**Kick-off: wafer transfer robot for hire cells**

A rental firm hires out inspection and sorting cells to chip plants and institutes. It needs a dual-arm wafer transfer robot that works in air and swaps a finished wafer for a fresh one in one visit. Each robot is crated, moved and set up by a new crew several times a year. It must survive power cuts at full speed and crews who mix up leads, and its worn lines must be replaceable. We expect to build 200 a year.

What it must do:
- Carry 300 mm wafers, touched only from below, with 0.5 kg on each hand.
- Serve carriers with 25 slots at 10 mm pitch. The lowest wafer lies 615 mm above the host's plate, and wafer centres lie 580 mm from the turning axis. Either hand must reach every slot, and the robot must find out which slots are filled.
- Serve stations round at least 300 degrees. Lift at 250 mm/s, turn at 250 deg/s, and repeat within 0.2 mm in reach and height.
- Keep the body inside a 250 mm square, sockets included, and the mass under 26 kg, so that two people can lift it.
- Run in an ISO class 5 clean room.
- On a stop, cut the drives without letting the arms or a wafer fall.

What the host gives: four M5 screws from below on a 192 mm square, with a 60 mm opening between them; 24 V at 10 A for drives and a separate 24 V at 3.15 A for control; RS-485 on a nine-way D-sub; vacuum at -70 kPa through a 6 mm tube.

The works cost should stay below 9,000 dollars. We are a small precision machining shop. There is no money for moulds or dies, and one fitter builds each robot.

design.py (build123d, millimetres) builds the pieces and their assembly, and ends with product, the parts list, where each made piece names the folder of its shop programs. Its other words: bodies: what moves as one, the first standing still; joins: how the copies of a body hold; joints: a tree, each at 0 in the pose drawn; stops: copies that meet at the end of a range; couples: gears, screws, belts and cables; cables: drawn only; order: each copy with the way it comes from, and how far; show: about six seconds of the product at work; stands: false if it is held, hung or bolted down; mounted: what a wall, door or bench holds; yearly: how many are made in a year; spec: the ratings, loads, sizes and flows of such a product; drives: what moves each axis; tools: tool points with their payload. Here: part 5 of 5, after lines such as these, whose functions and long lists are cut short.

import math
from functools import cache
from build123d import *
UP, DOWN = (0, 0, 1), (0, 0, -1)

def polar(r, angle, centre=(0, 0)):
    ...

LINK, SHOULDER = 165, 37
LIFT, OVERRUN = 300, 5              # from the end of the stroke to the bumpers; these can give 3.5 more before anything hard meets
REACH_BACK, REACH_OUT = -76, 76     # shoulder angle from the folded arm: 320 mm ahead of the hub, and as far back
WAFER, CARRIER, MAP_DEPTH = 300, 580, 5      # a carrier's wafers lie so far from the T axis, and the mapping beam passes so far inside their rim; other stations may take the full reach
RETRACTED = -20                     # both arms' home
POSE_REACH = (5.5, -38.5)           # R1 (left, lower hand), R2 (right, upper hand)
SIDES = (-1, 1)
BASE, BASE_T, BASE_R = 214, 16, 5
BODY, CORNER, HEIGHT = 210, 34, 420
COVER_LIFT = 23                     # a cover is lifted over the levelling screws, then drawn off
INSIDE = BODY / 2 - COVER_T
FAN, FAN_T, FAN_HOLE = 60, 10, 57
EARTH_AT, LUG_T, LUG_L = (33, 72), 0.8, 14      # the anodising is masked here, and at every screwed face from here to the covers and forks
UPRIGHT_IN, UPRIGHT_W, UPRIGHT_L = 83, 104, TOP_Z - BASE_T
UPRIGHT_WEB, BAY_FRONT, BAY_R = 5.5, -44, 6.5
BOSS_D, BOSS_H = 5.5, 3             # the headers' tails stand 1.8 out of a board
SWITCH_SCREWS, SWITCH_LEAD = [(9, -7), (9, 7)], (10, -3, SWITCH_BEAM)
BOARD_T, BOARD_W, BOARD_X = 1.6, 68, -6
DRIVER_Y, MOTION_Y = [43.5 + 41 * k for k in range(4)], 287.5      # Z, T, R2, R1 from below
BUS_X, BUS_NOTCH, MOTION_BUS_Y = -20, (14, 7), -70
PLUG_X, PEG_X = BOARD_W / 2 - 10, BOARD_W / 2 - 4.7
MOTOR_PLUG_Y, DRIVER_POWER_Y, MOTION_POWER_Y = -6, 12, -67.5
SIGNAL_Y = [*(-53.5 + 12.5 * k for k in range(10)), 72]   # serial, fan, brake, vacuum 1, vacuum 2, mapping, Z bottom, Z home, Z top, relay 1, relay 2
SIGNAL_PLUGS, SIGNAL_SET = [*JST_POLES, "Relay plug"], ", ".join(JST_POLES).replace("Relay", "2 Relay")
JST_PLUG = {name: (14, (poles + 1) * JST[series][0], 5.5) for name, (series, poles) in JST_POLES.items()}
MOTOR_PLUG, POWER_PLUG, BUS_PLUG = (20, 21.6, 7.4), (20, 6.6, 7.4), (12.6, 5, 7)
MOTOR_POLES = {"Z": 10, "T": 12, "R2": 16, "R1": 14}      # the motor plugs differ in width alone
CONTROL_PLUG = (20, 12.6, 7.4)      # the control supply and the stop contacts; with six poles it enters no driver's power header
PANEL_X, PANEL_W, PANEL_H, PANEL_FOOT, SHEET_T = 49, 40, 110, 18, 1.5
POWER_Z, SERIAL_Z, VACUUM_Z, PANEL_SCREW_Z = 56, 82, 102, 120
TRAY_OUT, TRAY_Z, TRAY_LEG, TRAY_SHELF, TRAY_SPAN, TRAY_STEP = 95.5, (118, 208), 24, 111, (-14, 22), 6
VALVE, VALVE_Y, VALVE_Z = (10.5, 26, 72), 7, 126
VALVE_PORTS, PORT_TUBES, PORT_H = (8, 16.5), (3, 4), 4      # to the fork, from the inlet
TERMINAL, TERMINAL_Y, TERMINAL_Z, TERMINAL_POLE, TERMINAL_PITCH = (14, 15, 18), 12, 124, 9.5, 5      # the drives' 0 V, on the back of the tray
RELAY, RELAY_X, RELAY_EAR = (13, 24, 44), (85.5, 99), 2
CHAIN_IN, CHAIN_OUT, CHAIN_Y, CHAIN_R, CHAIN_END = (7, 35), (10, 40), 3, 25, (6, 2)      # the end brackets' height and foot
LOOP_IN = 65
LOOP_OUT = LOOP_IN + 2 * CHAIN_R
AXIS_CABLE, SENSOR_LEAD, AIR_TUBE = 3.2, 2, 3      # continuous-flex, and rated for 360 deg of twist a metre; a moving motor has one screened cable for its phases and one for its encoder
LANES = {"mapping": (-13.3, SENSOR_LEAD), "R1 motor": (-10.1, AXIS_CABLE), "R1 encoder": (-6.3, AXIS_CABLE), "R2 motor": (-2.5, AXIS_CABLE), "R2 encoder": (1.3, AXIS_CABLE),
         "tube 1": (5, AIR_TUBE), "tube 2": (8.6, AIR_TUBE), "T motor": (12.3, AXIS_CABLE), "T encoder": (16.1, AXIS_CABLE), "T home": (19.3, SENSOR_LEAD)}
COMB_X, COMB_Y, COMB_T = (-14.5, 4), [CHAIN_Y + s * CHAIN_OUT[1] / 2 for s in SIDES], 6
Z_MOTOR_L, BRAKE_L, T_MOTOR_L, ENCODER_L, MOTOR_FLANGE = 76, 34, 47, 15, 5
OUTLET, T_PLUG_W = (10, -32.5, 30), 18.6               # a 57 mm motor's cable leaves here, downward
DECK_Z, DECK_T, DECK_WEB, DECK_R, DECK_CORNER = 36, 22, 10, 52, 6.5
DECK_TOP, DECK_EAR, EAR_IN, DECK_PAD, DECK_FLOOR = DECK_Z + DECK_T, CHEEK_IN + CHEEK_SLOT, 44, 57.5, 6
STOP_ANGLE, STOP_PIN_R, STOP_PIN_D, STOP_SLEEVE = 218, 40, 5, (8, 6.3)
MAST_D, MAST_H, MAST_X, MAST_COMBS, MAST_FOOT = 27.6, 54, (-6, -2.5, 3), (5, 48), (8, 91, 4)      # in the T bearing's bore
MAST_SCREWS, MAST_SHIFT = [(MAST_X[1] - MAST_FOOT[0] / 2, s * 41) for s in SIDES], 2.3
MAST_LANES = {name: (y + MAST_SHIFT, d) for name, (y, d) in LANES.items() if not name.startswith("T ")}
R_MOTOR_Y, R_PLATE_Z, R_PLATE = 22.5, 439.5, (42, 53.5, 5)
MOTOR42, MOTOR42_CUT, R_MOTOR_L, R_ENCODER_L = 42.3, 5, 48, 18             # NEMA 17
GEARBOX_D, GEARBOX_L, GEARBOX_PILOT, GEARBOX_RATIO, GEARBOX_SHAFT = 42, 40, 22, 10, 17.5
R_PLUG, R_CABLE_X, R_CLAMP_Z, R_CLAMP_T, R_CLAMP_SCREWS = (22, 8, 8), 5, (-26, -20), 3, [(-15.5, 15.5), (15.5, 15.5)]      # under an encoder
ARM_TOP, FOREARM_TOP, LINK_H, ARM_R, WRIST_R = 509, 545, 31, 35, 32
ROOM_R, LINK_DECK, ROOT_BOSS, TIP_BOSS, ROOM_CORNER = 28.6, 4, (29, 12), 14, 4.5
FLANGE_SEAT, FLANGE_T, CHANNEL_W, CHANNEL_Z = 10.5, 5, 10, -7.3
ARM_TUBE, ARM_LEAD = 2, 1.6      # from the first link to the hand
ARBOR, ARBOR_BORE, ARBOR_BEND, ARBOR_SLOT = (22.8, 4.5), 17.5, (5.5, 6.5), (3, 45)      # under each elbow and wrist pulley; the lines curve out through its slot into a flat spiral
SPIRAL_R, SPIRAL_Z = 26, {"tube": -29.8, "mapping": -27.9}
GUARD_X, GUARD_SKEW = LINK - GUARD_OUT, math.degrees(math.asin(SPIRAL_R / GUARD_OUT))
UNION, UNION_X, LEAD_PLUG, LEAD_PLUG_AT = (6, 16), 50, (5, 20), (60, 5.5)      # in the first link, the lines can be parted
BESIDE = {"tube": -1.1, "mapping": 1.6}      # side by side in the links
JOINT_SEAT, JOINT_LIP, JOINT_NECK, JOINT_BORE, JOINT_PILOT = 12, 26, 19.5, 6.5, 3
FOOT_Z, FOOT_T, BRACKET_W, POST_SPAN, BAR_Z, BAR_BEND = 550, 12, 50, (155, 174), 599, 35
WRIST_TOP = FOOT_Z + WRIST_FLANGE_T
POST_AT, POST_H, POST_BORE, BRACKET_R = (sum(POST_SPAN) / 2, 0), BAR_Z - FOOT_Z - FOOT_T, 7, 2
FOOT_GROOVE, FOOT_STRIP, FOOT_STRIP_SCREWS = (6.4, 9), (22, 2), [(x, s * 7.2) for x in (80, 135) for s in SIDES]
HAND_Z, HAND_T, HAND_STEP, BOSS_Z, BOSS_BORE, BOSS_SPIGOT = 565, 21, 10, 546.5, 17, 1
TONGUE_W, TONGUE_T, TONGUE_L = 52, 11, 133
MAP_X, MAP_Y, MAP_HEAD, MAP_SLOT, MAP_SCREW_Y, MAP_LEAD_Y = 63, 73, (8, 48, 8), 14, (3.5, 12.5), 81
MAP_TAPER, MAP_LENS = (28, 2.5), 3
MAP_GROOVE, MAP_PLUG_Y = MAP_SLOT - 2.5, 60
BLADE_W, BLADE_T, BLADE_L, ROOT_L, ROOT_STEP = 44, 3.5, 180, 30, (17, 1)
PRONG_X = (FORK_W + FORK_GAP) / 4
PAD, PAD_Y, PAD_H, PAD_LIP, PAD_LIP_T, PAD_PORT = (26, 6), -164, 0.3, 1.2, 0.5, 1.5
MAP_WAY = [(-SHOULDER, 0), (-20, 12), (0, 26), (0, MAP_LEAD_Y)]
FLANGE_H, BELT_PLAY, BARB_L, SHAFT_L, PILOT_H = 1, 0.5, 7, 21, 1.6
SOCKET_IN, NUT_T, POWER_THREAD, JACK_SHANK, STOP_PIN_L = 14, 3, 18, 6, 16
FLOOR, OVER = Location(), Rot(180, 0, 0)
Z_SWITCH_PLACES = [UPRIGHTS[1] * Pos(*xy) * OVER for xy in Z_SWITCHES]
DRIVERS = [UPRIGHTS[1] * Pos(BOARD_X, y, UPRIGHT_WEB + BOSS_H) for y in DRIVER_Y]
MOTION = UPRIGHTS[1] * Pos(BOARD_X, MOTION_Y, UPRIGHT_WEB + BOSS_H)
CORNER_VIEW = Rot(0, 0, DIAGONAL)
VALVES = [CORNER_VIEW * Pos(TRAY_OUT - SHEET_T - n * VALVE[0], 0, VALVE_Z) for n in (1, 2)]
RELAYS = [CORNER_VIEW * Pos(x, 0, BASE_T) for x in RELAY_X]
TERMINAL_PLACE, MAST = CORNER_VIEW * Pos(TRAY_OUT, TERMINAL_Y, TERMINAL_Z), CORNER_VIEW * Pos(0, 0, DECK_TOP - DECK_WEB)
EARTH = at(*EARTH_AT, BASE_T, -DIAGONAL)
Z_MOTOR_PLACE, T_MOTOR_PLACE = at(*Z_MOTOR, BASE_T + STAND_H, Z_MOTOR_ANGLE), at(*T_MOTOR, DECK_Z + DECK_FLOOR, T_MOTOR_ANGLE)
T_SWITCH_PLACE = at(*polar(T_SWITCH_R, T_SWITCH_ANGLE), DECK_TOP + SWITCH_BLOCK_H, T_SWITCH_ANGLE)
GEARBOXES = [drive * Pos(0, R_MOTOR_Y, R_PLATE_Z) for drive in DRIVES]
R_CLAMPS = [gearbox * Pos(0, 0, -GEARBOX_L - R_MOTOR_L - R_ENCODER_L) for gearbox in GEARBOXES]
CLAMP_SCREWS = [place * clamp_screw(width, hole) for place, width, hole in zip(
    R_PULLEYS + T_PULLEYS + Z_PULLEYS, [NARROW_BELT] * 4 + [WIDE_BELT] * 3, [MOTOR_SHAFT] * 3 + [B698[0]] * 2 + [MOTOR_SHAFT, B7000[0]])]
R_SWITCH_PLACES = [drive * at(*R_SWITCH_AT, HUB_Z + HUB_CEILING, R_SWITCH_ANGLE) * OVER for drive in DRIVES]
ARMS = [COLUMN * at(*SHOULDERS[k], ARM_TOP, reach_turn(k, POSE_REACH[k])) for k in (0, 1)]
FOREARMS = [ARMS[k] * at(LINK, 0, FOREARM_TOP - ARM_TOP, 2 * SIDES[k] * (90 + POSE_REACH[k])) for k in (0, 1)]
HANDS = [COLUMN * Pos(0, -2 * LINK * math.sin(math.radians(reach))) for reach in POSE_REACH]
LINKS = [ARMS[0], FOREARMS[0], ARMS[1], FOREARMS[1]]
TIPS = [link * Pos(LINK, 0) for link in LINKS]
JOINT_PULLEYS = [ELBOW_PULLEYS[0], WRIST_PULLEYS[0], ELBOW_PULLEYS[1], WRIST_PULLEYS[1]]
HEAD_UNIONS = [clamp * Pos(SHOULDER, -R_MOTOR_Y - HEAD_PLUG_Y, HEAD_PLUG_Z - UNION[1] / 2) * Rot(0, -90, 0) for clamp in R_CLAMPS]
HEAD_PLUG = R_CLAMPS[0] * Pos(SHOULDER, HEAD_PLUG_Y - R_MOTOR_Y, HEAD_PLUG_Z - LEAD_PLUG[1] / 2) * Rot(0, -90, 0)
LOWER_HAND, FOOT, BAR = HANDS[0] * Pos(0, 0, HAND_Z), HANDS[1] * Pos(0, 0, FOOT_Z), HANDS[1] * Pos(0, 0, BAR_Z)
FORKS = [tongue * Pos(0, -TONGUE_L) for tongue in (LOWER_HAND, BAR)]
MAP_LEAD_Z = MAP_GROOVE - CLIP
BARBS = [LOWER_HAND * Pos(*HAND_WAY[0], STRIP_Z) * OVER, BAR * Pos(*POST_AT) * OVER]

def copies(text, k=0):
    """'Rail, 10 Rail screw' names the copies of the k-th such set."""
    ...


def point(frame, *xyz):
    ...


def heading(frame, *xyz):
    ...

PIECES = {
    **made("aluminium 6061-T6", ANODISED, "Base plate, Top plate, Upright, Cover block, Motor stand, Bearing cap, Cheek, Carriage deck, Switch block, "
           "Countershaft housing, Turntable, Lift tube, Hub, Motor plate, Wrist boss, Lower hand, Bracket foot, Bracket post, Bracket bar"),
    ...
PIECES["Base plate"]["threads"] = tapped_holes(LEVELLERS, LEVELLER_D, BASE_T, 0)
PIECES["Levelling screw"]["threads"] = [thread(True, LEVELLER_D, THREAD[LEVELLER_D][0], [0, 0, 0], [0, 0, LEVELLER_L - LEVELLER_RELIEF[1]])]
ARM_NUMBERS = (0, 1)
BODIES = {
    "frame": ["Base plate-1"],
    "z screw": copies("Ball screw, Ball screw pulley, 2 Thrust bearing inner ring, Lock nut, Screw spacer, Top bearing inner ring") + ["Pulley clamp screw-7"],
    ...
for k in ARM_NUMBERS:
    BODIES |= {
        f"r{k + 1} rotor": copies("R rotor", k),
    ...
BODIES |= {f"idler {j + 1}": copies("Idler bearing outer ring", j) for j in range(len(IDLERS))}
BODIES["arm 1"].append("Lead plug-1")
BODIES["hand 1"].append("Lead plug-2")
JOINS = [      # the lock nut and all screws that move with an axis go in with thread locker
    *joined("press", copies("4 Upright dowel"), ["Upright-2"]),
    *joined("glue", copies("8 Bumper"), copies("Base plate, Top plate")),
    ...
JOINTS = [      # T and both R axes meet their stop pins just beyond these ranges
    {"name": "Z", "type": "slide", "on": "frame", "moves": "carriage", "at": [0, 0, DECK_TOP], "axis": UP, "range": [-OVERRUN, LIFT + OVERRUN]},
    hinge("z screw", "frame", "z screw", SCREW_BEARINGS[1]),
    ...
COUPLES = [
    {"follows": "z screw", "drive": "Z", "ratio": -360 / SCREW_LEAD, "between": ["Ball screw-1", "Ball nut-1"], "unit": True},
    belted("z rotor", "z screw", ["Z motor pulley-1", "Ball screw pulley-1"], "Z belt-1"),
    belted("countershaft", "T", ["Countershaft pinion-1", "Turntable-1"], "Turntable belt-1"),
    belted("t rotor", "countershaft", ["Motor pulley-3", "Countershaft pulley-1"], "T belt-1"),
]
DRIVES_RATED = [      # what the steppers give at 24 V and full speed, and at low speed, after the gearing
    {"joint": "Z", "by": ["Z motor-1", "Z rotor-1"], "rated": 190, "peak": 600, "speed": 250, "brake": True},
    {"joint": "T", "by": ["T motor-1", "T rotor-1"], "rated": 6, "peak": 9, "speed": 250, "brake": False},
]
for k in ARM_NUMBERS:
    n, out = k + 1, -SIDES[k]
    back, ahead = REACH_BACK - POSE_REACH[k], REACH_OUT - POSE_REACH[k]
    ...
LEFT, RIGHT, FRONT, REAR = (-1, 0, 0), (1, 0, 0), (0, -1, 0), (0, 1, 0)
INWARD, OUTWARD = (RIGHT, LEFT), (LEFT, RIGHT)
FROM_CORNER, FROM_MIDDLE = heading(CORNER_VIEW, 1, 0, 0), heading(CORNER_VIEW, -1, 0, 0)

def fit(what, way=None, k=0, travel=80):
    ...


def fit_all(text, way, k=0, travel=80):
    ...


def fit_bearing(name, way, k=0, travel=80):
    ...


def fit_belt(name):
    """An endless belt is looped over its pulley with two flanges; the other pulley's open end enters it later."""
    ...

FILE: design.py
def fit_cover(name, way):
    return {"put": copies(name), "path": [[0, 0, COVER_LIFT], [130 * v for v in way]]}


def group(name, *steps):
    return {"group": name, "steps": list(steps)}


def fit_pulley(pulley, screw, way):
    return [fit(pulley, way), fit("Pulley clamp screw", heading(CLAMP_SCREWS[screw], 0, 0, 1), screw, 20)]


def upright_group(k):
    steps = [fit("Upright", k=k), *fit_all("Rail, 10 Rail screw", INWARD[k], k)]
    if k:
        steps += [fit("2 Upright dowel", DOWN), fit("2 Upright dowel", UP, 1), *fit_all("3 Photo switch, 6 Switch screw, @tray, 2 Tray screw", LEFT),
                  *fit_all("4 Thermal pad, @Z driver, @T driver, @R2 driver, @R1 driver, @motion board, 22 Board screw", RIGHT)]
    return group(f"upright {k + 1}", *steps)


def link_steps(k, link):
    """From below go the pulley at a link's tip, the guard and the belt; then the fixed pulley enters the belt's other end, and the idlers take up the slack."""
    j = 2 * k + link
    return [fit(("Elbow pulley", "Wrist pulley")[link], DOWN, k), fit("3 Joint pulley screw", DOWN, j), fit(("Elbow liner", "Wrist liner")[link], DOWN, k),
            *fit_all("Line guard, 2 Guard screw, Arm belt", DOWN, j), fit(("Shoulder pulley", "Elbow collar")[link], DOWN, k),
            *fit_all(f"@idler {2 * j + 1}, @idler {2 * j + 2}, 2 Idler screw", DOWN, j)]


def arm_groups(k):
    """A sleeve carries the inner rings while a shaft is pressed in. The forearm's idlers are set last, with the elbow joined and swung out."""
    n = k + 1
    return [
        *(group(f"idler {j + 1}", fit("Idler eccentric", k=j), fit_bearing("Idler", UP, j)) for j in range(4 * k, 4 * k + 4)),
        group(f"wrist shaft {n}", fit("Wrist shaft", k=k), fit("Joint pulley dowel", DOWN, 2 * k + 1), fit(("Hand dowel", "Foot dowel")[k], UP)),
        group(f"elbow shaft {n}", fit("Elbow shaft", k=k), fit("Joint pulley dowel", DOWN, 2 * k), fit("Elbow dowel", UP, k)),
        group(f"shoulder shaft {n}", fit("Shoulder shaft", k=k), *fit_all("Shoulder stop pin, Drive pulley dowel", DOWN, k)),
        group(f"forearm {n}", fit("Forearm", k=k), fit_bearing("Joint", UP, 4 * k + 2), fit_bearing("Joint", UP, 4 * k + 3),
              fit("Wrist collar", UP, k), fit("4 Wrist collar screw", DOWN, k), fit(f"@wrist shaft {n}", UP), fit(f"@elbow shaft {n}", DOWN),
              *fit_all("4 Elbow flange screw, Elbow cap, 3 Elbow cap screw", UP, k), *link_steps(k, 1), *fit_all("Forearm root lid, Forearm lid, 7 Forearm lid screw", DOWN, k)),
        group(f"arm {n}", fit("Upper arm", k=k), fit("Fixed pulley dowel", UP, 2 + k), fit_bearing("Joint", UP, 4 * k), fit_bearing("Joint", UP, 4 * k + 1), fit(f"@forearm {n}", UP),
              *fit_all(f"4 Elbow collar screw, @shoulder shaft {n}, 4 Shoulder flange screw, Tube union" + ", Lead plug" * (k == 0), DOWN, k), *link_steps(k, 0),
              fit_bearing("Shoulder", DOWN, 2 * k + 1), *fit_all("Shoulder inner spacer, Shoulder spacer", DOWN, k), fit_bearing("Shoulder", DOWN, 2 * k),
              *fit_all("Shoulder lid, Arm lid, 8 Arm lid screw, Elbow lid, 3 Elbow lid screw", DOWN, k)),
        group(f"R{n} drive", fit("R gearbox, R gearbox output, R motor, R rotor, R encoder", k=k), *fit_pulley(f"Motor pulley-{n}", k, UP),
              *fit_all("Motor plate, 4 Gearbox screw", UP, k), *fit_all("Cable clamp, 2 Cable clamp screw", DOWN, k),
              *fit_all("Head union" + ", Lead plug-3" * (k == 0), heading(R_CLAMPS[k], 1, 0, 0), k)),
        group(f"fork {n}", fit("Fork", k=k), fit("Fork skin", DOWN, k), *fit_all("2 Pad lip, Fork seal, 4 Fork shim", UP, k)),
    ]


def shoulder_steps(k):
    return [fit("Fixed pulley dowel", UP, k), fit(f"@arm {k + 1}", UP, travel=120),
            *fit_all("4 Shoulder pulley screw, Drive pulley, R belt, R vane, 3 Drive pulley screw, Shoulder liner", DOWN, k),
            {"put": copies("Photo switch", 3 + k), "path": [heading(R_SWITCH_PLACES[k], 6, 0, 0), [0, 0, -60]]}, fit("2 R switch screw", DOWN, k)]


def drive_steps(k):
    return [fit(f"@R{k + 1} drive", DOWN), fit("2 Motor plate screw", DOWN, k, 160)]


ORDER = [
    group("tray", fit("Valve tray"), fit("2 Clinch nut", FROM_CORNER), fit("2 Clinch nut", DOWN, 1), fit("Vacuum unit-1", FROM_MIDDLE), fit("Port plug", DOWN),
          fit("Vacuum unit-2", FROM_MIDDLE), fit("2 Valve screw", FROM_MIDDLE), fit("Return terminal", FROM_CORNER), *fit_all("Cable comb, Cable chain end, 2 Shelf comb screw", UP)),
    *(group(f"{axis} driver", fit(f"{axis} driver board"), fit(f"{axis} motor plug", RIGHT), fit("Power plug, Bus plug", RIGHT, k)) for k, axis in enumerate(MOTOR_POLES)),
    group("motion board", fit("Motion board"), fit(f"{SIGNAL_SET}, Control plug", RIGHT), fit("Bus plug", RIGHT, 4)),
    upright_group(0), upright_group(1),
    group("panel", fit("Socket panel"), fit("Clinch nut-5", FRONT)),
    group("Z motor", fit("Z motor, Z rotor, Z brake, Z encoder"), *fit_pulley("Z motor pulley", 5, DOWN), fit("Motor stand", DOWN), fit("4 Z motor screw", UP, travel=140)),
    group("T motor", fit("T motor, T rotor, T encoder"), *fit_pulley("Motor pulley-3", 2, DOWN)),
    group("countershaft", fit("Countershaft"), fit_bearing("Countershaft", DOWN), fit("Countershaft spacer", UP), fit_bearing("Countershaft", UP, 1), fit("Countershaft housing", UP)),
    group("table", fit("Turntable"), fit("Lift tube", UP), *fit_all("6 Lower tube screw, Turntable belt, Stop pin, T vane, 3 T vane screw, Stop sleeve", DOWN),
          fit("Roller ring inner race, Roller ring outer race", DOWN), fit("8 Turntable screw", UP, travel=380)),      # with a long bit, down the tube
    *(group(f"cheek {k + 1}", fit("Cheek", k=k), fit("2 Rail block", OUTWARD[k], k), fit("4 Block screw", INWARD[k], k)) for k in (0, 1)),
    group("stop", fit("Stop block"), fit("Stop bush", UP)),
    group("carriage", fit("Carriage deck"), *fit_all("Cable comb-2, Cable chain end-2, 2 Deck comb screw, @countershaft, 4 Housing screw, @table", UP),
          *fit_all("8 Outer race screw, Cable mast, 2 Mast screw", DOWN),
          fit("@stop", heading(Rot(0, 0, STOP_ANGLE), 1, 0, 0)), fit("2 Stop post", DOWN), *fit_all("Switch block, T home switch", REAR),
          fit("2 T switch screw", UP, travel=400), *fit_pulley("Countershaft pinion", 4, UP),
          *fit_pulley("Countershaft pulley", 3, DOWN), fit_belt("T belt"), fit("@T motor", UP, travel=420), fit("4 T motor screw", DOWN),
          fit("@cheek 1", LEFT), fit("4 Cheek screw", LEFT), *fit_all("@cheek 2, Z vane", RIGHT), fit("4 Cheek screw", RIGHT, 1),
          fit("Ball screw, Ball nut", UP, travel=430), fit("4 Ball nut screw", UP, travel=380),
          *fit_pulley("Ball screw pulley", 6, DOWN), fit_belt("Z belt"), *fit_all("Screw spacer, Bearing cap", DOWN),
          fit_bearing("Thrust", DOWN, 1), fit_bearing("Thrust", DOWN), fit("Lock nut", DOWN), fit_bearing("Top", UP)),
    group("top", fit("Top plate"), *fit_all("Hub ring, 3 Ring screw", UP), *fit_all("4 Bumper, Cover block, 2 Cover block screw", DOWN, 1)),
    *arm_groups(0), *arm_groups(1),
    group("head", fit("Hub"), *shoulder_steps(0), *shoulder_steps(1), *drive_steps(0), *drive_steps(1)),
    group("lower hand", fit("Lower hand"), *fit_all("Hand strip, Barb, 2 Mapping head, 4 Mapping head screw, Lead plug-2, Lead cover, 4 Lead cover screw, @fork 1, 4 Fork screw", DOWN)),
    group("post", fit("Bracket post"), fit("2 Post dowel", DOWN), fit("2 Post dowel", UP, 1), *fit_all("Bracket foot, 2 Post screw, Foot strip, 4 Foot strip screw", DOWN)),
    group("upper hand", fit("Bracket bar"), fit("Duct plug", heading(BAR, 1, 0, 0)), fit("Bar strip", DOWN), *fit_all("Barb, @fork 2, 4 Fork screw", DOWN, 1)),
    fit("Base plate"),
    *fit_all("4 Levelling washer, 4 Levelling nut, 4 Levelling screw, 4 Bumper, Fan, 4 Fan screw, Cover block, 2 Cover block screw, Earth lug, Earth screw, "
             "2 Stop relay, 4 Relay screw, @panel, 2 Panel screw", UP),
    *fit_all("Power socket, Serial socket, 2 Jack screw, Vacuum inlet", REAR), fit("Power socket nut, 2 Serial socket nut, Vacuum inlet nut", FRONT, travel=15),
    *fit_all("@upright 1, @upright 2", UP, travel=140), fit("4 Base screw", DOWN, 1),
    fit("@carriage", UP, travel=420), *fit_all("4 Base screw, 4 Cap screw", DOWN), fit("@Z motor", UP, travel=420), fit("3 Stand screw", DOWN),
    *fit_all("@top, 8 Top screw, 2 Eye bolt, Hub floor, 6 Upper tube screw, Hub dowel", UP),
    fit("@head", UP, travel=200),      # its cables and tubes are plugged while it hangs over the column
    *fit_all("4 Hub screw, Wrist boss, @lower hand, 2 Hand screw, @post, 2 Foot screw, @upper hand", UP, travel=160), fit("2 Post screw", UP, 1),
    fit_cover("Front cover", FRONT), fit("2 Cover screw", FRONT), fit_cover("Rear cover", REAR), fit("Cover screw-3", REAR), *(fit("3 Seam screw", OUTWARD[k], k) for k in (0, 1)),
]

# ---- Cables and vacuum tubes

BEND = 3.15                         # radius of a fixed bend, in diameters
MOTOR_CABLE, POWER_LEAD, WIRE = 6, 3, 1.2
UNDER_DECK, LOOP_TOP = 41.5, 249
PLUG_LINE, GATE_Y, RISER_X = 96.8, 62, 101.8      # leads come round the right upright's rear edge to the boards
RISERS = [*((RISER_X, 55.5 + 3.5 * n) for n in range(4)), (100.2, 70.9), (102.3, 69.3)]      # control supply, serial line, fan, brake, both relays
RAMP_X, GUARD_TAIL = 95, {"tube": 9.5, "mapping": 6.5}      # in a link, the lines climb from the guard between the belt's strands
IN_SHAFT = {"tube": -1.5, "mapping": 0.4}         # one behind the other down an elbow or wrist shaft
SPIRAL_L = (360, 160, 360, 220)     # first elbow and wrist, second elbow and wrist
COIL_Z, COIL_OPENS = (MAST.position.Z + MAST_H + 2, 268), 0.35
COILS = {"mapping": (270, 0), "R1 motor": (315, 6), "R1 encoder": (255, 4), "R2 motor": (75, 4), "R2 encoder": (135, 6), "tube 1": (150, 0), "tube 2": (105, 0)}      # the way it leaves the mast, and its belly
PAIR = {"motor": 4.5, "encoder": -4.5}            # where an axis's two cables enter their plug


def cable(d, finish, *legs):
    """legs: (body, frame, corner, corner, ...). Every corner is rounded; a fourth number is its radius, or 0 for a point on a free curve."""
    stations = [(body, (frame * Pos(*corner[:3])).position, (*corner, BEND * d)[3]) for body, frame, *corners_ in legs for corner in corners_]
    ways = [(b[1] - a[1]).normalized() for a, b in zip(stations, stations[1:])]
    through = [(*stations[0][:2], ways[0])]
    for n, ((body, corner, radius), before, after) in enumerate(zip(stations[1:], ways, ways[1:])):
        half = math.radians(before.get_angle(after)) / 2
        if not radius:
            way = before if stations[n][2] else after if stations[n + 2][2] else before + after
            arc = [(body, corner, way.normalized())]
        elif half < 0.01:
            arc = [(body, corner, after)]
        else:
            crown = corner + (after - before).normalized() * radius * (1 / math.cos(half) - 1)
            reach = radius * math.tan(half)
            arc = [(body, corner - before * reach, before), *([(body, crown, (before + after).normalized())] if half > 0.3 else []), (body, corner + after * reach, after)]
        through += arc[1:] if (arc[0][1] - through[-1][1]).length < 0.01 else arc
    through.append((*stations[-1][:2], ways[-1]))
    return {"d": d, "finish": finish, "through": [[body, [round(v, 2) for v in place], [round(v, 4) for v in way]] for body, place, way in through]}

def to_plug(board_y, plug, riser=None):
    """The last corners of a lead, and its height."""
    z, end = BASE_T + board_y, BOARD_X + PLUG_X + plug[0]
    line = UPRIGHT_IN + UPRIGHT_WEB + BOSS_H + BOARD_T + plug[2] / 2
    return z, ("frame", FLOOR, *([(*riser, z), (line, end + 5, z)] if riser else [(line, end + 10 if plug is MOTOR_PLUG else GATE_Y, z)]), (line, end, z))


def to_driver(n, up=0):
    return to_plug(DRIVER_Y[n] + MOTOR_PLUG_Y + up, MOTOR_PLUG)


def to_signal(n, riser=None):
    return to_plug(MOTION_Y + SIGNAL_Y[n], JST_PLUG[SIGNAL_PLUGS[n]], riser)


def chain(y, end=0):
    """From the deck's comb through the cable chain to the comb on the shelf."""
    return [("carriage", CORNER_VIEW, (LOOP_IN, y, DECK_TOP + COMB_T + CHAIN_END[0])),
            ("frame", CORNER_VIEW, (LOOP_IN, y, LOOP_TOP, CHAIN_R), (LOOP_OUT, y, LOOP_TOP, CHAIN_R), (LOOP_OUT, y, TRAY_Z[1] + COMB_T + end))]


def chain_to_driver(lane, n, up):
    y, (z, last) = LANES[lane][0], to_driver(n, up)
    return [*chain(y), ("frame", CORNER_VIEW, (LOOP_OUT, y, z)), last]


def down_the_column(lane, top, steps=32):
    """From under a grip on the head, a preformed coil of nearly three turns hangs to the mast. T only opens and closes it, and it stretches to let the head up 200."""
    (low, high), (leaves, belly), y, (top_x, top_y, _) = COIL_Z, COILS[lane], MAST_LANES[lane][0], point(CORNER_VIEW.inverse(), *top)
    sweep, coil = (math.degrees(math.atan2(top_y, top_x)) - leaves) % 360 + 720, []
    for t in (n / steps for n in range(steps, -1, -1)):
        share, out = t - math.sin(math.tau * t) / math.tau, math.sin(math.pi / 2 * min(1, t / COIL_OPENS)) ** 2
        radius = math.hypot(top_x, top_y) + belly * math.sin(math.pi * share)
        coil.append((*polar(out * radius, leaves + share * sweep, (0, (1 - out) * y)), low + t * (high - low), 0))
    return [("column", CORNER_VIEW, *coil[:steps // 2]), ("carriage", CORNER_VIEW, *coil[steps // 2:], (0, y, UNDER_DECK), (LOOP_IN, LANES[lane][0], UNDER_DECK))]


def through_link(j, line, inner, outer):
    """Down the shaft at the tip of link j, out through the arbor, round the flat spiral that takes up the joint's turning, and past the guard up into the link."""
    (out, bend), x, z, turn = ARBOR_BEND, IN_SHAFT[line], SPIRAL_Z[line], (TIPS[j].inverse() * JOINT_PULLEYS[j]).orientation.Z
    first, start, end = math.hypot(out, bend) + bend, math.degrees(math.atan2(bend, out)) + turn, 90 + GUARD_SKEW
    sweep = end - start + 360 * round((math.degrees(2 * SPIRAL_L[j] / (first + SPIRAL_R)) - end + start) / 360)
    belly, steps = 3 * (2 * SPIRAL_L[j] / math.radians(sweep) - first - SPIRAL_R), math.ceil(sweep / 45)
    spiral = [(*polar(first + t * (SPIRAL_R - first + belly * (1 - t)), start + t * sweep), z, 0) for t in (n / steps for n in range(steps + 1))]
    return [(inner, TIPS[j] * Rot(0, 0, turn), (x, 0, -JOINT_SEAT), (x, 0, z, out - x), *((*polar(bend, a, ARBOR_BEND), z, 0) for a in (-90, -43, 4))),
            (inner, TIPS[j], *spiral[:steps // 2]), (outer, TIPS[j], *spiral[steps // 2:]),
            (outer, LINKS[j], (*polar(-GUARD_TAIL[line], GUARD_SKEW, (GUARD_X, 0)), z), (RAMP_X, BESIDE[line], CHANNEL_Z))]


def through_the_links(k, line, *last):
    """From the wrist shaft to the coupling in the first link."""
    hand, forearm, arm = (f"{body} {k + 1}" for body in ("hand", "forearm", "arm"))
    return [*through_link(2 * k + 1, line, hand, forearm), (forearm, FOREARMS[k], (IN_SHAFT[line] / 2, BESIDE[line], CHANNEL_Z)),
            *through_link(2 * k, line, forearm, arm), (arm, ARMS[k], *((*xy, CHANNEL_Z) for xy in last))]


def down_the_shoulder(k, y, coupling, length, *first):
    """Here a line only twists, by 76 deg each way in 212 mm."""
    return [(f"arm {k + 1}", ARMS[k], *((*xy, CHANNEL_Z) for xy in (*first, (-0.8, y)))), ("column", ARMS[k], (-0.8, y, HEIGHT - ARM_TOP)), ("column", coupling, (2 * length, 0, 0), (length / 2, 0, 0))]


def from_coupling(lane, coupling, length):
    return [("column", coupling, (-length / 2, 0, 0)), *down_the_column(lane, coupling.position), *chain(LANES[lane][0])]


def fork_tubes(k):
    """Polyurethane, and conductive, so that the fork's charge leaks away to the frame."""
    lane, x, y, port_x, strip_z = f"tube {k + 1}", IN_SHAFT["tube"], BESIDE["tube"], VALVE[0] / 2, FOOT_Z + FOOT_STRIP[1] + ARM_TUBE / 2 + 0.2
    low, groove_z = VALVE_Z - PORT_H - 12 - 6 * k, WRIST_TOP + 2.8
    in_foot = ("hand 2", HANDS[1], (*POST_AT, BAR_Z - BARB_L), (*POST_AT, strip_z), (POST_AT[0] - 40, 0, strip_z), (POST_AT[0] - 70, 0, groove_z), (SHOULDER + x, 0, groove_z))
    off_barb = ("hand 1", BARBS[0], (0, 0, BARB_L), (0, 0, BARB_L + 3), (x, 0, BARB_L + 12))
    return [cable(ARM_TUBE, "black plastic", (off_barb, in_foot)[k], *through_the_links(k, "tube", (UNION_X + UNION[1] / 2, y))),
            cable(AIR_TUBE, "black plastic", *down_the_shoulder(k, y, HEAD_UNIONS[k], UNION[1], (UNION_X - UNION[1] / 2, y))),
            cable(AIR_TUBE, "black plastic", *from_coupling(lane, HEAD_UNIONS[k], UNION[1]),
                  ("frame", CORNER_VIEW, (LOOP_OUT, LANES[lane][0], low)), ("frame", VALVES[k], (port_x, VALVE_PORTS[0], low - VALVE_Z), (port_x, VALVE_PORTS[0], -PORT_H)))]


def mapping_leads():
    (x, aside), y, half, z, low = LEAD_PLUG_AT, BESIDE["mapping"], LEAD_PLUG[1] / 2, HAND_Z + MAP_LEAD_Z, HAND_Z + 2.3
    head, lane, under_shelf = MAP_X - MAP_HEAD[0] / 2, LANES["mapping"][0], TRAY_Z[1] - 7
    return [cable(d, "grey rubber", *legs) for d, *legs in (
        (SENSOR_LEAD, ("hand 1", HANDS[0], (-head, MAP_LEAD_Y + 2, z), (head, MAP_LEAD_Y + 2, z))),
        (SENSOR_LEAD, ("hand 1", HANDS[0], (-head, MAP_LEAD_Y - 0.5, z), (0, MAP_LEAD_Y - 0.5, z), (0, MAP_PLUG_Y + half, z))),
        (ARM_LEAD, ("hand 1", HANDS[0], (0, MAP_PLUG_Y - half, z), (*MAP_WAY[2], z), (*MAP_WAY[1], low), (4.3 - SHOULDER, 1.5, low), (3 - SHOULDER, 0, low - 9), (1 - SHOULDER, 0, low - 17)),
         *through_the_links(0, "mapping", (x + half + 16, y), (x + half + 5, aside), (x + half, aside))),
        (SENSOR_LEAD, *down_the_shoulder(0, y, HEAD_PLUG, LEAD_PLUG[1], (x - half, aside), (x - half - 10, aside), (ROOT_BOSS[0] - 5, y))),
        (SENSOR_LEAD, *from_coupling("mapping", HEAD_PLUG, LEAD_PLUG[1]),
         ("frame", CORNER_VIEW, (LOOP_OUT, lane, under_shelf)), ("frame", FLOOR, (PLUG_LINE, 60, under_shelf)), to_signal(5, (PLUG_LINE, 60))[1]))]


def r_cables(k):
    plug_z = -GEARBOX_L - R_MOTOR_L - R_ENCODER_L - R_PLUG[2]
    lead_x, lead_y, lead_z = SWITCH_LEAD
    beside = (SHOULDER + 1, -17 - R_MOTOR_Y)
    return [*(cable(AXIS_CABLE, "black rubber", ("column", GEARBOXES[k], (x, 0, plug_z)),
                    *down_the_column(f"R{k + 1} {core}", point(GEARBOXES[k], x, 0, plug_z)), *chain_to_driver(f"R{k + 1} {core}", 3 - k, up))
              for (core, up), x in zip(PAIR.items(), (SIDES[k] * R_CABLE_X, -SIDES[k] * R_CABLE_X))),
            cable(SENSOR_LEAD, "grey rubber", ("column", R_SWITCH_PLACES[k], SWITCH_LEAD, (lead_x, lead_y - 9.5, lead_z)),
                  ("column", GEARBOXES[k], (*beside, 1), (*beside, plug_z + 4), (R_PLUG[0], 0, plug_z + 4), (R_PLUG[0] / 2, 0, plug_z + 4)))]


def t_cable(core, off):
    (x, y, z), lane, low = OUTLET, LANES[f"T {core}"][0], UNDER_DECK - DECK_Z - DECK_FLOOR
    return cable(AXIS_CABLE, "black rubber", ("carriage", T_MOTOR_PLACE, (x, y + off, z), (x, y + off, low), (-55, y + off, low)),
                 ("carriage", CORNER_VIEW, (off - 28, lane + 2 * MAST_SHIFT, UNDER_DECK), (LOOP_IN, lane, UNDER_DECK)), *chain_to_driver(f"T {core}", 1, PAIR[core]))


def z_switch_lead(n):
    (x, y, start), (z, last) = point(Z_SWITCH_PLACES[n], *SWITCH_LEAD), to_signal(6 + n)
    behind, riser, plug = UPRIGHT_W / 2 + 1.6, UPRIGHT_IN + 5 - 3 * n, last[-1]
    rise = [(riser, behind, start + 22), (riser, behind, z - 12)] if start < z else []
    return cable(SENSOR_LEAD, "grey rubber", ("frame", FLOOR, (x, y, start), (x, y, start + 4), (x + 3, behind + 0.5, start + 14), *rise, (plug[0], behind + 0.5, z), plug))


def vacuum_lead(k):
    z, last = to_signal(3 + k)
    x, side, start = VALVE[0] / 2, -19.5, VALVE[2] - 10
    return cable(SENSOR_LEAD, "grey rubber", ("frame", VALVES[k], (x, VALVE_Y - VALVE[1] / 2, start), (x, side, start), (x, side, z - VALVE_Z)), ("frame", CORNER_VIEW, (104, side, z)),
                 ("frame", FLOOR, (last[-1][0], 55, z), last[-1]))


def drive_supply(n):
    """A driver's plus from the second relay, and its 0 V from the terminal."""
    (plus_z, plus), (minus_z, minus) = (to_plug(DRIVER_Y[n] + DRIVER_POWER_Y + s * POWER_LEAD / 2, POWER_PLUG) for s in SIDES)
    x, y, pole = RELAY_X[1] + 2, -9 + 3.3 * n, (TERMINAL_POLE, (0, -1, -1, 0)[n] * TERMINAL_PITCH)
    return [cable(POWER_LEAD, "red rubber", ("frame", CORNER_VIEW, (x, y, BASE_T + RELAY[2]), (x, y, plus_z)), plus),
            cable(POWER_LEAD, "black rubber", ("frame", TERMINAL_PLACE, (*pole, TERMINAL[2] * (minus_z > TERMINAL_Z)), (*pole, minus_z - TERMINAL_Z)), minus)]


def relay_lead(n):
    """The coil, and the contact that tells the board whether the relay has dropped."""
    riser, z = RISERS[4 + n], BASE_T + RELAY[2] - 6 + 3 * n
    return cable(SENSOR_LEAD, "yellow rubber", ("frame", RELAYS[n], (3, -RELAY[1] / 2, z - BASE_T), (3, -RELAY[1] / 2 - 6, z - BASE_T)), ("frame", FLOOR, (*riser, z)), to_signal(9 + n, riser)[1])


def from_panel(start, over, riser, last):
    return cable(POWER_LEAD, "grey rubber", ("frame", FLOOR, (PANEL_X, INSIDE - SOCKET_IN, start), (PANEL_X, 78, start)), ("frame", CORNER_VIEW, (88, 8, over), (92, -15.5, over)),
                 ("frame", FLOOR, (88, 58, over), (*riser, over)), last)


def fan_wire(off, finish):
    x, y = RISERS[2]
    *_, (plug_x, plug_y, z) = to_signal(1)[1]
    return cable(WIRE, finish, ("frame", FLOOR, (15, FAN / 2, 23 + off), (15, 38, 23 + off), (68, 38, 24 + off), (86, 58, 24 + off), (x - off, y, 24 + off),
                                (x - off, y, z - off), (plug_x, plug_y + 5, z - off), (plug_x, plug_y, z - off)))


Z_CABLE_Z, REAR_Y = 29.5, 99
CABLES = [
    # The drives' plus goes to the first relay, and their 0 V to its terminal
    cable(POWER_LEAD, "red rubber", ("frame", FLOOR, (PANEL_X, INSIDE - SOCKET_IN, POWER_Z - 4), (PANEL_X, 76, POWER_Z - 4)), ("frame", CORNER_VIEW, (88.4, RELAY[1] / 2, POWER_Z - 4))),
    cable(POWER_LEAD, "black rubber", ("frame", FLOOR, (PANEL_X + 4, INSIDE - SOCKET_IN, POWER_Z), (PANEL_X + 4, 80, POWER_Z), (PANEL_X + 4, 80, POWER_Z + 14)),
          ("frame", TERMINAL_PLACE, *((TERMINAL_POLE, TERMINAL_PITCH, z - TERMINAL_Z) for z in (SERIAL_Z, TERMINAL_Z)))),
    cable(POWER_LEAD, "red rubber", ("frame", CORNER_VIEW, *((RELAY_X[n] + 3 * SIDES[n], RELAY[1] / 2 + out, 44) for n, out in ((0, 0), (0, 10), (1, 10), (1, 0))))),
    cable(SENSOR_LEAD, "green rubber", ("frame", FLOOR, (PANEL_X - 5, INSIDE - SOCKET_IN, POWER_Z), (PANEL_X - 5, 82, POWER_Z), (PANEL_X - 14, 76, POWER_Z - 16)),
          ("frame", EARTH, (LUG_L + 14, 0, 16), (LUG_L + 10, 0, 2.4), (LUG_L, 0, 2.4))),
    *(wire for n in range(4) for wire in drive_supply(n)), relay_lead(0), relay_lead(1),
    from_panel(POWER_Z + 4, 77, RISERS[0], to_plug(MOTION_Y + MOTION_POWER_Y, CONTROL_PLUG, RISERS[0])[1]),
    from_panel(SERIAL_Z, 81, RISERS[1], to_signal(0, RISERS[1])[1]),
    *(cable(1, "grey plastic", ("frame", a, (BUS_X, BUS_PLUG[1] / 2, BOARD_T + 5.5)), ("frame", b, (BUS_X, -BUS_PLUG[1] / 2, BOARD_T + 5.5)))
      for a, b in zip(DRIVERS, [*DRIVERS[1:], MOTION * Pos(0, MOTION_BUS_Y)])),
    cable(MOTOR_CABLE, "black rubber", ("frame", Z_MOTOR_PLACE, OUTLET), ("frame", FLOOR, (*point(Z_MOTOR_PLACE, *OUTLET)[:2], Z_CABLE_Z), (-10, REAR_Y, Z_CABLE_Z), (66, REAR_Y - 1, Z_CABLE_Z),
                                                            (88, 71, 45)), to_driver(0)[1]),
    cable(POWER_LEAD, "grey rubber", ("frame", Z_MOTOR_PLACE, (0, -30, Z_MOTOR_L + BRAKE_L / 2), (0, -30, 10)),
          ("frame", FLOOR, (-24, REAR_Y + 1, 37), (71, REAR_Y + 1, 37), (*RISERS[3], 37)), to_signal(2, RISERS[3])[1]),
    fan_wire(-0.7, "red rubber"), fan_wire(0.7, "black rubber"),
    *(z_switch_lead(n) for n in range(3)),
    *(vacuum_lead(k) for k in ARM_NUMBERS),
    *(cable((CHAIN_OUT[1] - CHAIN_IN[1]) / 2, "black plastic", *chain(CHAIN_Y + s * (CHAIN_OUT[1] + CHAIN_IN[1]) / 4, CHAIN_END[0])) for s in SIDES),
    t_cable("motor", 1.8), t_cable("encoder", -1.8),
    cable(SENSOR_LEAD, "grey rubber", ("carriage", T_SWITCH_PLACE, SWITCH_LEAD, (SWITCH_LEAD[0], -16, SWITCH_LEAD[2])),
          ("carriage", CORNER_VIEW, *((LOOP_IN + 8, 29.5, z) for z in (point(T_SWITCH_PLACE, *SWITCH_LEAD)[2], DECK_TOP - 12)), (LOOP_IN, LANES["T home"][0], DECK_TOP - 12)),
          *chain_to_driver("T home", 1, -8.5)),
    *r_cables(0), *r_cables(1), *mapping_leads(),
    cable(4, "blue plastic", ("frame", FLOOR, (PANEL_X, INSIDE - SOCKET_IN, VACUUM_Z), (PANEL_X, 85, VACUUM_Z)),
          ("frame", VALVES[1], (VALVE[0] / 2, VALVE_PORTS[1], VACUUM_Z - VALVE_Z), (VALVE[0] / 2, VALVE_PORTS[1], -PORT_H))),
    *fork_tubes(0), *fork_tubes(1),
]

WAFER_Y = -172      # the middle of a wafer, ahead of the tongue's nose
REACH_CARRIER, REACH_MAP = (math.degrees(math.asin(wrist / (2 * LINK))) for wrist in (
    CARRIER - TONGUE_L + WAFER_Y, MAP_Y + MAP_HEAD[1] - MAP_LENS - (CARRIER - WAFER / 2 + MAP_DEPTH)))

product = {
    "name": "Dual-arm wafer transfer robot",
    "yearly": 200,
    "pieces": PIECES,
    "bodies": BODIES,
    "joins": JOINS,
    "joints": JOINTS,
    "stops": [{"joint": "Z", "at": -OVERRUN, "between": ["Cheek-2", "Bumper-1"]}, {"joint": "Z", "at": LIFT + OVERRUN, "between": ["Cheek-2", "Bumper-5"]}],
    "couples": COUPLES,
    "drives": DRIVES_RATED,
    "tools": [{"on": f"Fork-{k + 1}", "at": point(FORKS[k], 0, WAFER_Y, BLADE_T + PAD_H), "payload_kg": 0.5} for k in ARM_NUMBERS],
    # Rails: drives 24 V 10 A, power socket (two poles each way); plus through both stop relays in series (three contacts each), 0 V through the return terminal,
    # and from there a red and a black wire to each driver board's power plug.
    # Control 24 V 3.15 A, power socket to motion board, and by the ribbon to the drivers' logic; each board makes its own 5 V and 3.3 V.
    # Z, T, R1 and R2 motors (4, 2.8, 1.7 and 1.7 A) with their encoders: each on its driver board, by its own cables. T and R home switches: on the same plugs.
    # Z brake (0.2 A), fan, two vacuum units (valve and switch), mapping sensor, three Z switches and both relays: on the motion board, each by its own lead.
    # Stop button: outside, with two contacts, through the power socket to the motion board. Each contact feeds one relay's coil, and the first also the brake.
    # The brake falls in at once; the relays hold on for 0.2 s while the drives slow down, and close again only on a reset, if both were seen to drop. Control and vacuum stay on.
    # Earth: power socket to the lug on the base, and from the frame to each board by a plated screw hole; the cables' screens bond carriage and column.
    "cables": CABLES,
    "order": ORDER,
    "show": [
        {"move": {"R1": REACH_MAP - POSE_REACH[0], "R2": RETRACTED - POSE_REACH[1], "Z": 20}, "seconds": 1.1},
        {"move": {"Z": 270}, "seconds": 1},
        {"move": {"R1": RETRACTED - POSE_REACH[0]}, "seconds": 0.75},
        {"move": {"T": 180, "Z": 40}, "seconds": 0.95},
        {"move": {"R1": REACH_CARRIER - POSE_REACH[0]}, "seconds": 1.05},
        {"move": {"Z": 50}, "seconds": 0.15},
        {"move": {"R1": RETRACTED - POSE_REACH[0]}, "seconds": 1.05},
        {"move": {"T": 20, "Z": 200}, "seconds": 0.65},
        {"move": {"R2": REACH_OUT - POSE_REACH[1]}, "seconds": 1.3},
        {"move": {"Z": 190}, "seconds": 0.15},
    ],
    "spec": {
        "grams": 23000,
        "volts": 24,
        "flows": [{"of": "air", "bar": -0.7, "in": point(FORKS[k], PRONG_X, PAD_Y, BLADE_T - 0.8), "out": point(BARBS[k], 0, 0, BARB_L - 1), "bore": 0.6} for k in ARM_NUMBERS],
    },
    "mounted": ["Base plate-1"],
    "stands": False,
}
